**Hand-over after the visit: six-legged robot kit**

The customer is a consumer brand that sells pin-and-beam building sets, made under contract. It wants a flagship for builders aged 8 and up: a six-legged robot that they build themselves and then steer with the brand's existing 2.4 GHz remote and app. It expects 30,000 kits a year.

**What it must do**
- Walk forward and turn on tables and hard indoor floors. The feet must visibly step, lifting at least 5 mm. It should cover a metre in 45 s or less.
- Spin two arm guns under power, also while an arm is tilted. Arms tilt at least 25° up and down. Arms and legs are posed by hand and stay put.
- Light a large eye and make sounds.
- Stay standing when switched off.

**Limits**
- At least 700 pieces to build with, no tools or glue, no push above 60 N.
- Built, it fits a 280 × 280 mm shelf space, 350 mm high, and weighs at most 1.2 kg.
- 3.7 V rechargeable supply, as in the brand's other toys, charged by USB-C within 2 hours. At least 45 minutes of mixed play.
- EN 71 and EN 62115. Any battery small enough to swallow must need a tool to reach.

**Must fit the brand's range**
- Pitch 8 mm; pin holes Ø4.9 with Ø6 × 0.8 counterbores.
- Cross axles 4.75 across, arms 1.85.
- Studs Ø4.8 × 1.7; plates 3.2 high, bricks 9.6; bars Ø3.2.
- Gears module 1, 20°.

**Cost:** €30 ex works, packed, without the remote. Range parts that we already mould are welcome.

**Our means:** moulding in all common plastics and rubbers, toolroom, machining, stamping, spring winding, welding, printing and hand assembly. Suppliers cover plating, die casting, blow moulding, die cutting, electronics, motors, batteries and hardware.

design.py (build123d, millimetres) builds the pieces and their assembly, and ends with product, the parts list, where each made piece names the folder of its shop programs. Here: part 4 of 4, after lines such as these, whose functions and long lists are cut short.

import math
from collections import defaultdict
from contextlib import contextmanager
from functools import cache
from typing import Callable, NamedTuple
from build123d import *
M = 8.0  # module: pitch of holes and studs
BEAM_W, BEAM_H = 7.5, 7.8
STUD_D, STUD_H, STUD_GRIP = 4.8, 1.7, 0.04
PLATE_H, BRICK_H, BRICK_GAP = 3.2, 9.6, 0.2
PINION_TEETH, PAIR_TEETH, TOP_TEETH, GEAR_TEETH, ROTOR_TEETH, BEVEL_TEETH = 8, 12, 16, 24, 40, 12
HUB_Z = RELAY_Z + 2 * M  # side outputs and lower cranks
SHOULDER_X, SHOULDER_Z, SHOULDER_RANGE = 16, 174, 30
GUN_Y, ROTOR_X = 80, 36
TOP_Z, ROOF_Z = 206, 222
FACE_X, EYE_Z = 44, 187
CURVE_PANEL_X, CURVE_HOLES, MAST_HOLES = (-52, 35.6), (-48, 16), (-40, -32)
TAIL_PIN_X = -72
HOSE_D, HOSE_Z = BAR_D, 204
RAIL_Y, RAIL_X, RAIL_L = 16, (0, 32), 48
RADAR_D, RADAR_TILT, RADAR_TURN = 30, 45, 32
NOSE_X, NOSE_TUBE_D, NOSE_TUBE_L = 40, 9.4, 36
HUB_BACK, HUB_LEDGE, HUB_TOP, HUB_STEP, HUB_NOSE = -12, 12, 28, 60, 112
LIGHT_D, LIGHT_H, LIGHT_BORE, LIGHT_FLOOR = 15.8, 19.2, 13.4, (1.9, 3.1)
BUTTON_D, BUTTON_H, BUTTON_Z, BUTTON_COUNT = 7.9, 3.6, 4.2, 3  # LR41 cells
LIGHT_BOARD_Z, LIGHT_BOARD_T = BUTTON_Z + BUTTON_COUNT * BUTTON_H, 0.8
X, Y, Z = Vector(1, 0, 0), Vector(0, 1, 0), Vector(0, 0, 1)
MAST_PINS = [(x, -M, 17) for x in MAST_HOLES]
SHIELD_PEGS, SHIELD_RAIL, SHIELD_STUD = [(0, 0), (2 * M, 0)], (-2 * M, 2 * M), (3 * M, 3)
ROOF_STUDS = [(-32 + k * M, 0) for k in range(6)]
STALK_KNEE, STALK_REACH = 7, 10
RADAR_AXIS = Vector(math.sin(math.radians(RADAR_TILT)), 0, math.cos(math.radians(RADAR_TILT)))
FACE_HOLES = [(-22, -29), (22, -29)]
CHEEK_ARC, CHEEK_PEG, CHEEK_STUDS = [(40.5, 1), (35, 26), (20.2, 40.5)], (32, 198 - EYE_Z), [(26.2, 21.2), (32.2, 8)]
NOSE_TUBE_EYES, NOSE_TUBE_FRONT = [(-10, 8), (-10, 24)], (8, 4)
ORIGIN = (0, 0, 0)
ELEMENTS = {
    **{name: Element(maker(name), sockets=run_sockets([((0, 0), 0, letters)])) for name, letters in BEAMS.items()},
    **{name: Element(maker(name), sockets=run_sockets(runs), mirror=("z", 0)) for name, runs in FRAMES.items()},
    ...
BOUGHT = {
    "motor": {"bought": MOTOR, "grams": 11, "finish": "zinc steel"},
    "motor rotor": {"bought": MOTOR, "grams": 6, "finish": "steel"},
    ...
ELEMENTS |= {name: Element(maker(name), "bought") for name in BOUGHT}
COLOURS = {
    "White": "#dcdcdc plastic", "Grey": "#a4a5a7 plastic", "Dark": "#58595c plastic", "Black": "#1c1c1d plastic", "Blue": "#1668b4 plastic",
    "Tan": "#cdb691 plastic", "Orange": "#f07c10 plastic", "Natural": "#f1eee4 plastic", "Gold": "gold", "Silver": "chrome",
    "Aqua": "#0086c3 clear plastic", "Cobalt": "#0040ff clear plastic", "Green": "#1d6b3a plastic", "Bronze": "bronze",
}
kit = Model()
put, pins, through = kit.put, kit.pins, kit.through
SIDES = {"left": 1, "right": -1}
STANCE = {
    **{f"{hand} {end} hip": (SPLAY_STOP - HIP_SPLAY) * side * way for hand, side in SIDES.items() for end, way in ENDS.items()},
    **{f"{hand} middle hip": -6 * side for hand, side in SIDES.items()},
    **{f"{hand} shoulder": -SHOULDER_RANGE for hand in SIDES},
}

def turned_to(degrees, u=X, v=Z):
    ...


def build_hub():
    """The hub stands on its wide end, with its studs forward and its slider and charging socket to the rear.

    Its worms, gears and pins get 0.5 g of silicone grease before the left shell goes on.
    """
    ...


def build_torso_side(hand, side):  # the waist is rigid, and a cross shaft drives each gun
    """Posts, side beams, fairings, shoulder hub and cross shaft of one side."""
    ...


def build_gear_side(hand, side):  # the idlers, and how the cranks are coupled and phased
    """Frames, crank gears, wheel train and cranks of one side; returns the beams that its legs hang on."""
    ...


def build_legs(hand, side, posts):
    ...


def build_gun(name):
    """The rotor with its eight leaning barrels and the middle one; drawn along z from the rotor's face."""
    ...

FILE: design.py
def build_arm(hand, side, hub, ring, inner_bevel, top_bevel):
    z, arm, shaft, gun = SHOULDER_Z, f"{hand} shoulder", f"{hand} cross shaft", f"{hand} gun"
    with kit.body(arm), kit.aside(f"{hand} arm", Y):
        put("Grey box frame", (-24, 64, z))
        pins("Blue long pin", -Y, (0, 64, z), (-16, 64, z))
        put("White beam 5", (-16, 56, z), X, Y, -Y)
        lever = put("White shoulder lever", (SHOULDER_X, 48, z), X, Y, -Y)
    gap = turned_to(180 / BEVEL_TEETH)
    with kit.body(shaft):
        put("Grey half bush", (SHOULDER_X, 70, z), gap, Y, [Y * 9, Z * 20])
        outer_bevel = put("Tan bevel gear", (SHOULDER_X, GUN_Y - M, z), gap, Y, [Y * 5, Z * 20])
    with kit.body(gun):
        gun_bevel = put("Tan bevel gear", (SHOULDER_X - M, GUN_Y, z), Y, X, [X * -8, Z * 20])
        put("Black axle 10", (-31.9, GUN_Y, z), Y, X, travel=65)
        put("Grey half bush", (-30, GUN_Y, z), Y, X, -X)
        put("Grey half bush", (30, GUN_Y, z), Y, X)
    with kit.body(arm):
        pins("Black pin", Z, (24, 64, z), (24, 96, z), (8, 64, z), (-24, 64, z), (-24, 96, z))
        put("White beam 2", (24, 56, z + M), Y, Z)
        put("White beam 3", (24, 80, z + M), Y, Z)
        put("Dark beam 5", (-24, 64, z + M))
        with kit.aside(f"{hand} arm tail", Z):
            put("White cross block 3", (-32, 96, z + M))
            pins("Black pin", -Y, (-32, 96, z + M))
            put("White beam 1", (-32, 88, z + M), X, Y, -Y)
        pins("Blue pin", Z, *[(24, y, z + M) for y in (56, 88)])
        with kit.aside(f"{hand} arm brow", Z):
            put("White twist beam 7", (24, 48, z + 2 * M), Y, X)
            pins("Blue stud pin", -Z, (24, 72, z + 2 * M))
            pins("Black pin", -X, (24, 96, z + 2 * M))
            put("White beam 1", (16, 96, z + 2 * M), Y, X, -X)
        pins("Grey stud pin", Z, (-16, 64, z + M), (0, 64, z + M))
        deck = z + 1.5 * M
        put("Dark deck plate", (-16, 56, deck))
        for x in (-16, 0):
            for y in (56, 64, 72):
                put("Dark grille" if (x, y) != (0, 56) else "Black grille", (x, y, deck + PLATE_H))
        put("Grey round plate", (0, 80, deck + PLATE_H))
        put("White shield left", (0, 96, z), come=Y)
        put("Dark launcher", (SHIELD_STUD[0], 96 + 6.2, z + SHIELD_STUD[1]), -X, Y)
    with kit.body(gun), kit.axes((ROTOR_X + M / 2, GUN_Y, z), Y, Z, X):
        build_gun(gun)
    # The O-ring brakes with 0.1 N m or more; the arm's weight and its hoses ask 0.025.
    kit.hinge(arm, "chassis", (SHOULDER_X, 48, z), Y, range=[-SHOULDER_RANGE, SHOULDER_RANGE], holds_by=[ring, lever])
    kit.stops += [{"joint": arm, "at": way * SHOULDER_RANGE, "between": [lever, hub]} for way in (-1, 1)]
    kit.hinge(gun, arm, (24, GUN_Y, z), X)
    kit.mesh(shaft, "gun drive", side, inner_bevel, top_bevel)
    kit.followers.append({"joint": gun, "between": [gun_bevel, outer_bevel], "pushed": True})
    # The hoses' ends are squeezed 3 mm deep into holes 0.25 smaller; they are drawn to the mouths
    top = deck + PLATE_H + STUD_H
    kit.cable(HOSE_D, "black rubber", ("chassis", (-32, 36 + STUD_H, TOP_Z), Y), ("chassis", (-31, 66, 216), Y), (arm, (-20, 80, 205), (0.9, 0.2, -0.4)), (arm, (0, 88, top), -Z))
    kit.cable(HOSE_D, "black rubber", ("chassis", (-8, 39, HOSE_Z), Y), ("chassis", (-4, 57, 209), (0, 1, 0.25)), (arm, (-9, 78, 211), (-0.35, 0.85, -0.4)), (arm, (-16, 88, top), -Z))


def build_roof():
    for x in (-2 * M, 2 * M):
        pins("Blue long pin", Z, (x, -RAIL_Y, TOP_Z), (x, RAIL_Y, TOP_Z))
        put("Black beam 5", (x, -RAIL_Y, TOP_Z + M), Y, Z)
    pins("Black pin", Z, (-48, -RAIL_Y, TOP_Z), (-48, RAIL_Y, TOP_Z))
    put("White beam 5", (-48, -RAIL_Y, TOP_Z + M), Y, Z)
    put("White roof", (0, 0, ROOF_Z))
    put("Grey tile 6", (*ROOF_STUDS[0], ROOF_Z + BEAM_H / 2))
    seat = TOP_Z + MAST_PINS[0][2] + M / 2
    for side in SIDES.values():
        with kit.axes(y=side * Y):
            put("Black rail", (0, RAIL_Y, ROOF_Z + M / 2))
            pins("Black pin", Z, *[(x, 32, TOP_Z) for x in (*CURVE_HOLES, TAIL_PIN_X)])
            put("White torso panel left", (0, 32, TOP_Z))
            put("White tail left", (TAIL_PIN_X, 32, TOP_Z))
            put("White mast base", (MAST_HOLES[0], 24, seat))
    put("White mast", (MAST_HOLES[0], -24, seat + 5))
    with kit.aside("antenna", Z):
        put("Gold antenna", (MAST_HOLES[1], -24, seat + 5))
        put("Black antenna ring", (MAST_HOLES[1], -24, seat + 5.1), come=-Z)
    with kit.axes((MAST_HOLES[0], 24, seat + 5), turned_to(RADAR_TURN, X, Y), turned_to(RADAR_TURN + 90, X, Y)):
        put("White radar stalk", ORIGIN)
        ring = Z * STALK_KNEE + RADAR_AXIS * (STALK_REACH - 4)
        put("Silver radar ring", ring, Y, RADAR_AXIS)
        put("Aqua round plate", ring + RADAR_AXIS * 4.9, Y, RADAR_AXIS)


def build_light():
    """The light brick: three cells between the board and a contact strip, in a clear case."""
    with kit.aside("light brick", Z), kit.axes((0, 0, BRICK_H)):
        board = put("Green light board", (0, 0, LIGHT_BOARD_Z))
        strip = put("Bronze contact strip", ORIGIN, come=-Z)
        for k in reversed(range(BUTTON_COUNT)):
            put("Button cell", (0, 0, BUTTON_Z + k * BUTTON_H), come=-X)
        base = put("Aqua light base", ORIGIN, come=-Z)
        case = put("Aqua light case", ORIGIN)
    kit.joins += [[strip, board, "solder"], [base, case, "snap"]]


def build_face():
    """Drawn from the eye's centre on the face plate: x to the robot's left, y up, z forward."""
    with kit.axes((FACE_X, 0, EYE_Z), Y, Z, X):
        put("White face plate", ORIGIN)
        put("White round brick", ORIGIN)
        build_light()
        put("White brick 6", (-M, -55, 0))
        for x, colour in ((-M, "Gold"), (0, "Aqua"), (M, "Gold")):
            put(f"{colour} round plate", (x, -47, BRICK_H))
        for side in SIDES.values():
            with kit.axes(x=side * X):
                pins("Grey stud pin", Z, (32, 182 - EYE_Z, -1.5 * M))
                put("Black lever", (32, 182 - EYE_Z, -M), -Y)
                put("White cheek left", ORIGIN)
                put("Silver lamp plate", (*CHEEK_STUDS[0], 0))
                put("Aqua round plate", (*CHEEK_STUDS[1], 0))
                put("White slope 4", (20, -12, 0))
                put("White slope 4", (4, -31, 0), -Y)
                put("Black lever", (M, -55, BRICK_H), -Y)
                put("Grey long lever", (12, -31, 2 * BRICK_H), -Y)
                put("White slope 2", (16, 19, 0), Y)
                put("Dark round plate", (16, 19, 2 * BRICK_H))
                for at, way in (((4, 19), Y), ((14, 9), X)):
                    put("White brick 2", (*at, 0), way)
                    put("Black vent slope", (*at, BRICK_H), way)
                x, y = FACE_HOLES[1]
                with kit.aside(f"face handle {side}", Z):
                    put("Dark long eye pin", (x, y, 1.5 * M), -Z, Y)
                    put("White beam 1", (x, y, M / 2), come=-Z)
                    pins("Black pin", Y, (x, y, 1.5 * M))
                    put("Black beam 3", (x, y + M, 1.5 * M), turned_to(148), Y)
        put("Cobalt eye dish", (0, 0, BRICK_H + LIGHT_H))


def build_nose():
    """Two beams with the plated tube between them, on the hub's studs."""
    tube = Vector(NOSE_X - NOSE_TUBE_EYES[0][0], 0, 70)
    front = tube + Vector(NOSE_TUBE_FRONT[0], 0, NOSE_TUBE_FRONT[1])
    with kit.aside("nose", X):
        put("White beam 7", (NOSE_X, -M, 62), Z, Y)
        pins("Blue long pin", Y, *[(NOSE_X, -M, z) for z in (70, 78, 94, 102, 110)])
        for z in (70, 102):
            put("Black lug plate", (HUB_TOP, 0, z), Y, X, Y)
        put("Silver nose tube", tube, come=Y)
        put("Black beam 1", (NOSE_X, 0, 110), X, Y)
        put("White beam 7", (NOSE_X, M, 62), Z, Y)
        through("Black long pin", Y, front)
        for side in SIDES.values():
            with kit.axes(y=side * Y):
                put("White beam 1", front + Y * M, X, Y)
                put("Silver nose guard left", (NOSE_X, M, 86), come=Y)


def build_robot():
    build_hub()
    with kit.body("gun drive"):
        put("Black axle 2", (SHOULDER_X, 0, HUB_Z + HUB_NOSE - M + 0.1))
        top_bevel = put("Tan bevel gear", (SHOULDER_X, 0, SHOULDER_Z - M))
    shoulders, posts = {}, {}
    for hand, side in SIDES.items():
        with kit.axes(y=side * Y):
            pins("Black pin", Y, (-8, 16, 70), (0, 16, 46), (0, 16, 150), (24, 16, 110))
            pins("Blue long pin", Y, (-8, 16, 86), (0, 16, 62), (0, 16, 110))
            put("Black beam 3", (-8, 24, 70), Z, Y)
            put("Black beam 3", (0, 24, 46), Z, Y)
            shoulders[hand] = build_torso_side(hand, side)
            posts[hand] = build_gear_side(hand, side)
    pins("Black pin", Z, (-40, -24, 110), (-40, 24, 110))
    put("Black beam 7", (-40, -24, 118), Y, Z)
    build_nose()
    build_face()
    build_roof()
    for hand, side in SIDES.items():
        with kit.axes(y=side * Y):
            build_legs(hand, side, posts[hand])
            build_arm(hand, side, *shoulders[hand], top_bevel)


@cache
def element(kind):
    return ELEMENTS[kind].make()


def copies(piece):
    return [place * element(kit.pieces[piece][0]) for place in kit.places[piece]]


def described(kind, colour):
    if kind in BOUGHT:
        return BOUGHT[kind]
    plated = f"_{colour.lower()}" if colour in ("Gold", "Silver") else ""
    return {"folder": kind.replace(" ", "_") + plated, "material": ELEMENTS[kind].material, "finish": "black foam" if kind == "cell pad" else COLOURS[colour]}


if __name__ == "__main__":
    build_robot()
    assembly = Compound(children=[
        *copies("Black beam 1"),  # Black beam 1
        *copies("White beam 1"),  # White beam 1
        *copies("White beam 2"),  # White beam 2
        *copies("Black beam 3"),  # Black beam 3
        *copies("White beam 3"),  # White beam 3
        *copies("Black beam 4"),  # Black beam 4
        *copies("Black beam 5"),  # Black beam 5
        *copies("Dark beam 5"),  # Dark beam 5
        *copies("White beam 5"),  # White beam 5
        *copies("Black beam 6"),  # Black beam 6
        *copies("Black beam 7"),  # Black beam 7
        *copies("White beam 7"),  # White beam 7
        *copies("White beam 9"),  # White beam 9
        *copies("Black beam 13"),  # Black beam 13
        *copies("Grey beam 13"),  # Grey beam 13
        *copies("Black crank"),  # Black crank
        *copies("White toe beam"),  # White toe beam
        *copies("Black cross block 2"),  # Black cross block 2
        *copies("Black cross block 3"),  # Black cross block 3
        *copies("White cross block 3"),  # White cross block 3
        *copies("White twist beam 5"),  # White twist beam 5
        *copies("White twist beam 7"),  # White twist beam 7
        *copies("Black carrier beam"),  # Black carrier beam
        *copies("White twist beam 11"),  # White twist beam 11
        *copies("White twist beam 13"),  # White twist beam 13
        *copies("Black window frame"),  # Black window frame
        *copies("Grey window frame"),  # Grey window frame
        *copies("Grey box frame"),  # Grey box frame
        *copies("White tee beam"),  # White tee beam
        *copies("Black axle 2"),  # Black axle 2
        *copies("Black axle 3"),  # Black axle 3
        *copies("Grey axle 3"),  # Grey axle 3
        *copies("Black axle 8"),  # Black axle 8
        *copies("Black axle 9"),  # Black axle 9
        *copies("Black axle 10"),  # Black axle 10
        *copies("Grey stop axle 2"),  # Grey stop axle 2
        *copies("Tan stop axle 3"),  # Tan stop axle 3
        *copies("Tan stop axle 4"),  # Tan stop axle 4
        *copies("White spine"),  # White spine
        *copies("White waist rail"),  # White waist rail
        *copies("Black shoulder hub"),  # Black shoulder hub
        *copies("White shoulder lever"),  # White shoulder lever
        *copies("Black pin"),  # Black pin
        *copies("Blue pin"),  # Blue pin
        *copies("Grey pin"),  # Grey pin
        *copies("Black long pin"),  # Black long pin
        *copies("Blue long pin"),  # Blue long pin
        *copies("Blue stud pin"),  # Blue stud pin
        *copies("Grey stud pin"),  # Grey stud pin
        *copies("White cap pin"),  # White cap pin
        *copies("Tan crank pin"),  # Tan crank pin
        *copies("Black eye pin"),  # Black eye pin
        *copies("Blue eye pin"),  # Blue eye pin
        *copies("White eye pin"),  # White eye pin
        *copies("Dark long eye pin"),  # Dark long eye pin
        *copies("White long eye pin"),  # White long eye pin
        *copies("Grey half bush"),  # Grey half bush
        *copies("Grey ribbed column"),  # Grey ribbed column
        *copies("Black gear 8"),  # Black gear 8
        *copies("Dark gear 16"),  # Dark gear 16
        *copies("Grey gear 12"),  # Grey gear 12
        *copies("Grey gear 24"),  # Grey gear 24
        *copies("White gear 40"),  # White gear 40
        *copies("Tan bevel gear"),  # Tan bevel gear
        *copies("Grey wheel"),  # Grey wheel
        *copies("Black tyre"),  # Black tyre
        *copies("Aqua tile 4"),  # Aqua tile 4
        *copies("Grey tile 6"),  # Grey tile 6
        *copies("Black grille"),  # Black grille
        *copies("Dark grille"),  # Dark grille
        *copies("White brick 2"),  # White brick 2
        *copies("White brick 6"),  # White brick 6
        *copies("White slope 2"),  # White slope 2
        *copies("White slope 4"),  # White slope 4
        *copies("Black vent slope"),  # Black vent slope
        *copies("Dark deck plate"),  # Dark deck plate
        *copies("Black lug plate"),  # Black lug plate
        *copies("Gold round tile"),  # Gold round tile
        *copies("Aqua round plate"),  # Aqua round plate
        *copies("Dark round plate"),  # Dark round plate
        *copies("Gold round plate"),  # Gold round plate
        *copies("Grey round plate"),  # Grey round plate
        *copies("Silver lamp plate"),  # Silver lamp plate
        *copies("Black lever"),  # Black lever
        *copies("Gold lever"),  # Gold lever
        *copies("Silver lever"),  # Silver lever
        *copies("Grey long lever"),  # Grey long lever
        *copies("Dark launcher"),  # Dark launcher
        *copies("White round brick"),  # White round brick
        *copies("Aqua light base"),  # Aqua light base
        *copies("Aqua light case"),  # Aqua light case
        *copies("Cobalt eye dish"),  # Cobalt eye dish
        *copies("White leg panel left"),  # White leg panel left
        *copies("White leg panel right"),  # White leg panel right
        *copies("Black small fairing left"),  # Black small fairing left
        *copies("Black small fairing right"),  # Black small fairing right
        *copies("White fairing base"),  # White fairing base
        *copies("Dark leg band"),  # Dark leg band
        *copies("Black corner hip frame"),  # Black corner hip frame
        *copies("Black middle hip frame"),  # Black middle hip frame
        *copies("White visor bracket"),  # White visor bracket
        *copies("Dark visor wedge"),  # Dark visor wedge
        *copies("Dark foot bracket"),  # Dark foot bracket
        *copies("White foot"),  # White foot
        *copies("White torso panel left"),  # White torso panel left
        *copies("White torso panel right"),  # White torso panel right
        *copies("White tail left"),  # White tail left
        *copies("White tail right"),  # White tail right
        *copies("White side fairing left"),  # White side fairing left
        *copies("White side fairing right"),  # White side fairing right
        *copies("White side fin left"),  # White side fin left
        *copies("White side fin right"),  # White side fin right
        *copies("White shield left"),  # White shield left
        *copies("White shield right"),  # White shield right
        *copies("White cheek left"),  # White cheek left
        *copies("White cheek right"),  # White cheek right
        *copies("Silver nose guard left"),  # Silver nose guard left
        *copies("Silver nose guard right"),  # Silver nose guard right
        *copies("Silver nose tube"),  # Silver nose tube
        *copies("White face plate"),  # White face plate
        *copies("White roof"),  # White roof
        *copies("Black rail"),  # Black rail
        *copies("White mast base"),  # White mast base
        *copies("White mast"),  # White mast
        *copies("Gold antenna"),  # Gold antenna
        *copies("Black antenna ring"),  # Black antenna ring
        *copies("White radar stalk"),  # White radar stalk
        *copies("Silver radar ring"),  # Silver radar ring
        *copies("Black barrel holder"),  # Black barrel holder
        *copies("Aqua barrel"),  # Aqua barrel
        *copies("Grey gun core"),  # Grey gun core
        *copies("Gold gun tip"),  # Gold gun tip
        *copies("Dark hub shell left"),  # Dark hub shell left
        *copies("Dark hub shell right"),  # Dark hub shell right
        *copies("Orange side socket"),  # Orange side socket
        *copies("Orange end socket"),  # Orange end socket
        *copies("Natural worm"),  # Natural worm
        *copies("Natural worm wheel"),  # Natural worm wheel
        *copies("Natural cluster gear"),  # Natural cluster gear
        *copies("Natural motor pinion"),  # Natural motor pinion
        *copies("Orange power slider"),  # Orange power slider
        *copies("Black cell pad"),  # Black cell pad
        *copies("Green hub board"),  # Green hub board
        *copies("Green light board"),  # Green light board
        *copies("Bronze contact strip"),  # Bronze contact strip
        *copies("Motor"),  # Motor
        *copies("Motor rotor"),  # Motor rotor
        *copies("Lay pin"),  # Lay pin
        *copies("Socket pin"),  # Socket pin
        *copies("First stage pin"),  # First stage pin
        *copies("Second stage pin"),  # Second stage pin
        *copies("Hub screw"),  # Hub screw
        *copies("Cell"),  # Cell
        *copies("Speaker"),  # Speaker
        *copies("Switch case"),  # Switch case
        *copies("Switch knob"),  # Switch knob
        *copies("Friction ring"),  # Friction ring
        *copies("Button cell"),  # Button cell
    ])
    product = {
        "name": "Hexapod robot building kit",
        "yearly": 30000,
        # The maker moulds its own pins, beams, gears and bricks, in many cavities and for its whole range; one cavity of each is drawn
        "pieces": {piece: described(*what) for piece, what in kit.pieces.items()},
        "bodies": dict(kit.bodies),
        "joins": kit.joins + kit.press_fits(),
        "joints": kit.joints,
        "stops": kit.stops,
        "loops": kit.loops,
        "couples": kit.couples,
        "followers": kit.followers,
        "drives": kit.drives,
        # It walks: the corner legs of one side step and lift that side's wheel while the other side rolls; the middle legs ride along
        # A side's motor current peaks once a crank turn, as its feet take the weight. The controller times the cranks by that: it holds
        # the sides half a turn apart, lets a side raise its feet only while the other's are down, and parks both level
        "balances": True,  # it walks: its feet leave the floor and lift the body in turn. It has no tilt sensor, and stands without power, parked level
        # Rails: the cell gives 3.7 V, 2.5 A at most, by its plug (plus, thermistor, minus) to J2 of the hub board; USB-C gives 5 V, 0.45 A to
        # the charger, which stops when the cell is too hot or cold; the regulator gives 3.3 V, 130 mA to the radio controller and the speaker.
        # Left and right motor: the two bridges of U4, limited to 0.83 A each, at J3 and J4. Gun motor: a bridge of U5, limited to 0.68 A, at J5.
        # The controller reads all three currents, and cuts a motor that has stalled for 0.5 s. Speaker: Q1, at J6. The slide switch puts the
        # regulator, and with it both drivers, to sleep. The light brick has its own 4.5 V, 16 mA. The four thick cables are hoses.
        "cables": kit.cables,
        "order": kit.steps,
        "show": [
            {"light": True, "seconds": 0.3},
            {"move": {"left drive": 1080, "right drive": 1080}, "seconds": 1.8, "steady": True},
            {"move": {"left drive": 2160, "right drive": 1080, "gun drive": 720}, "seconds": 1.8, "steady": True},
            {"move": {**STANCE, "gun drive": 1440}, "seconds": 1.2},
            {"move": {**dict.fromkeys(STANCE, 0), "gun drive": 2160}, "seconds": 1.2},
        ],
        "spec": {"grams": 1000, "volts": 3.7, "size": [None, None, 319]},
    }
